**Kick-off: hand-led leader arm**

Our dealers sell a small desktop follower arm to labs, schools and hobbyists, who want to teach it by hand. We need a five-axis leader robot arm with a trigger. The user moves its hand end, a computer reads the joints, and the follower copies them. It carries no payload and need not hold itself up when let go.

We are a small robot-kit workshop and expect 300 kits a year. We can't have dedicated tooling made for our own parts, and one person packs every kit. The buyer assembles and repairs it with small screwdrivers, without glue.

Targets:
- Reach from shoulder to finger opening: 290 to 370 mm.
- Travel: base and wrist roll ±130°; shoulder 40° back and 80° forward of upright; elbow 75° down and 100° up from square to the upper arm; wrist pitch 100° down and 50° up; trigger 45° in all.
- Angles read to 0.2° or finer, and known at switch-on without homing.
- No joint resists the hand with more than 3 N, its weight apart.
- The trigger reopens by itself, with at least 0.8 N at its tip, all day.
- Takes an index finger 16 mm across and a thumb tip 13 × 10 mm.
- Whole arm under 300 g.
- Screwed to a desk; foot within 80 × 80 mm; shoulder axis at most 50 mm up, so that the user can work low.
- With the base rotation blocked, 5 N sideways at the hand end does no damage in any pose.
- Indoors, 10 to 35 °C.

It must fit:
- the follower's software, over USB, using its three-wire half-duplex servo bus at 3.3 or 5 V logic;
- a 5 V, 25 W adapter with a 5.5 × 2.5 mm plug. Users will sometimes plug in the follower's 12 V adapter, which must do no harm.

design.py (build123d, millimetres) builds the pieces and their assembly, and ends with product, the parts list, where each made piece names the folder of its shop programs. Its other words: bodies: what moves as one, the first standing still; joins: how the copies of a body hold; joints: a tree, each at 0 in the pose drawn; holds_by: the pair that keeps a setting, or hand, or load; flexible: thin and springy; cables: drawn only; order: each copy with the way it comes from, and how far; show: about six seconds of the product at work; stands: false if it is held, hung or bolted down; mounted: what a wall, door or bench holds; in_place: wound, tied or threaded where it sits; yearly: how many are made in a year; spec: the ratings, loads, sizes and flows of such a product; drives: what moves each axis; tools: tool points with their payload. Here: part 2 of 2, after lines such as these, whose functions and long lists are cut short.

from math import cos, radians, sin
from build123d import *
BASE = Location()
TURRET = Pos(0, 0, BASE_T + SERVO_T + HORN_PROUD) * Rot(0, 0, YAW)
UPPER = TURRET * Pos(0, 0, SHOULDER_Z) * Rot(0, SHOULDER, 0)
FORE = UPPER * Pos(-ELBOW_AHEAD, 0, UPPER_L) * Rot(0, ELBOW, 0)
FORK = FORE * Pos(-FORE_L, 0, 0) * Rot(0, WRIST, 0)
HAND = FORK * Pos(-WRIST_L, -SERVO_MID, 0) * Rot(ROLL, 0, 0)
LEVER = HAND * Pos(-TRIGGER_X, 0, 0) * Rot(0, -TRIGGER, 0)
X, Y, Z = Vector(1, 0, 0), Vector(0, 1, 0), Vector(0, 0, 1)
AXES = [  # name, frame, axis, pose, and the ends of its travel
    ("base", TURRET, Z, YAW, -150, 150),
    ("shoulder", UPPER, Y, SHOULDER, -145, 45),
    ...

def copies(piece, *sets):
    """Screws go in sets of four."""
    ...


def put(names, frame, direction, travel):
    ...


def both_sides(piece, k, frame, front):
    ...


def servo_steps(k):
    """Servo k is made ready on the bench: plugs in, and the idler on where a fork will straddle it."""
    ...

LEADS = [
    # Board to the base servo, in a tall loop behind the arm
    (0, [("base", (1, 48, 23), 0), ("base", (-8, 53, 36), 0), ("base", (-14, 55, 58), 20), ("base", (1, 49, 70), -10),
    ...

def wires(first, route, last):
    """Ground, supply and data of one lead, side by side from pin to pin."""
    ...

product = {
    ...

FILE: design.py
    # Servo rail: 5 V 5 A from the adapter at jack J1, through a 5 A fuse and the board's electronic breaker to bus socket J3
    #   The breaker passes 2.8 A (2.95 at most), and latches off after 5 ms at that limit until switch SW1 is put off and on.
    #   It stays off on an adapter over 5.75 V, as the servos bear 6 V. Switch SW1 is the only stop, and cuts all six servos.
    # Logic rail: 5 V 40 mA from USB at J2 or from the board's regulator; the selector gives the bus 5 V or 3.3 V levels.
    # Each servo holds its own motor bridge and absolute encoder, and passes the bus on from one socket to the other:
    #   lead 1 feeds the base, 2 the shoulder, 3 the elbow, 4 the wrist pitch, 5 the wrist roll, 6 the trigger.
    # A servo draws 17 mA as a sensor and 1.47 A stalled: the arm in use takes 1.6 A at most, with the trigger stalled.
    #   Plugs and 21 AWG wires bear 3 A, which is more than the breaker passes however many servos are given torque.
    # There are no brakes, fans or other sensors.
    "cables": [wire for lead in LEADS for wire in wires(*lead)],
    "order": [
        {"group": "foot", "steps": [
            {"put": ["Base-1"]},
            *servo_steps(0), put(["@servo 1"], BASE, Z, 30), put(copies("Case screw", 0), BASE, -Z, 10),
            {"put": ["Base tie-1"], "in_place": "tied"},
        ]},
        {"put": ["@foot"]},
        {"group": "board", "steps": [{"put": ["Driver board-1"]}, put(["Bus socket-1", "Logic selector-1"], BASE, Z, 10), put(["Lead plug-1"], BASE, Z, 10)]},
        put(["@board"], BASE, Z, 30), put(copies("Board screw", 0), BASE, Z, 10),
        put(["Turret bracket-1"], TURRET, Z, 10), put(copies("Short screw", 0), TURRET, Z, 10),
        *servo_steps(1), put(["@servo 2"], TURRET, Z, 15), *both_sides("Case screw", 1, TURRET, -Y),
        put(["Upper arm-1"], UPPER, Z, 40), put(copies("Horn screw", 0), UPPER, -Y, 10), put(copies("Horn screw", 1), UPPER, Y, 10),
        *servo_steps(2), put(["@servo 3"], UPPER, -X, 20), *both_sides("Case screw", 2, UPPER, Y),
        put(["Forearm-1"], FORE, -X, 30), put(copies("Horn screw", 2), FORE, Y, 10), put(copies("Horn screw", 3), FORE, -Y, 10),
        *servo_steps(3), put(["@servo 4"], FORE, -X, 20), *both_sides("Case screw", 3, FORE, Y),
        {"group": "wrist", "steps": [
            {"put": ["Roll plate-1"]},
            *servo_steps(4), put(["@servo 5"], FORK, -X, 10), put(copies("Case screw", 4), FORK, X, 10),
            put(["Wrist fork-1"], FORK, X, 10), put(copies("Plate screw", 0), FORK, X, 35),
        ]},
        put(["@wrist"], FORK, -X, 30), put(copies("Short screw", 1), FORK, Y, 10), put(copies("Short screw", 2), FORK, -Y, 10),
        put(["Handle-1"], HAND, -X, 10), put(copies("Short screw", 3), HAND, -X, 10),
        *servo_steps(5), put(["@servo 6"], HAND, -Z, 40), *both_sides("Case screw", 5, HAND, -Y),
        put(["Trigger-1"], LEVER, -Y, 30), put(copies("Horn screw", 4), LEVER, -Y, 10),
        {"put": ["Waist tie-1", "Leg tie-1", "Forearm tie-1"], "in_place": "tied"},
    ],
    "show": [
        {"move": {"base": -35, "shoulder": -60, "elbow": 20, "wrist pitch": -5, "wrist roll": -8, "trigger": 24}, "seconds": 1.4},
        {"move": {"trigger": -30}, "seconds": 0.5},
        {"move": {"base": 0, "shoulder": -25, "elbow": 45, "wrist pitch": 20, "wrist roll": 40}, "seconds": 1},
        {"move": {"base": 55, "shoulder": -65, "elbow": 15, "wrist pitch": 10, "wrist roll": 80}, "seconds": 1.3},
        {"move": {"trigger": 24}, "seconds": 0.5},
        {"move": {axis[0]: 0 for axis in AXES}, "seconds": 1.3},
    ],
    # The plate is screwed to the desk beside and behind the base servo
    "stands": False,
    "mounted": ["Base-1"],
    "spec": {"grams": 227, "volts": 5, "watts": 25},  # net mass with the leads; the adapter's rating
}
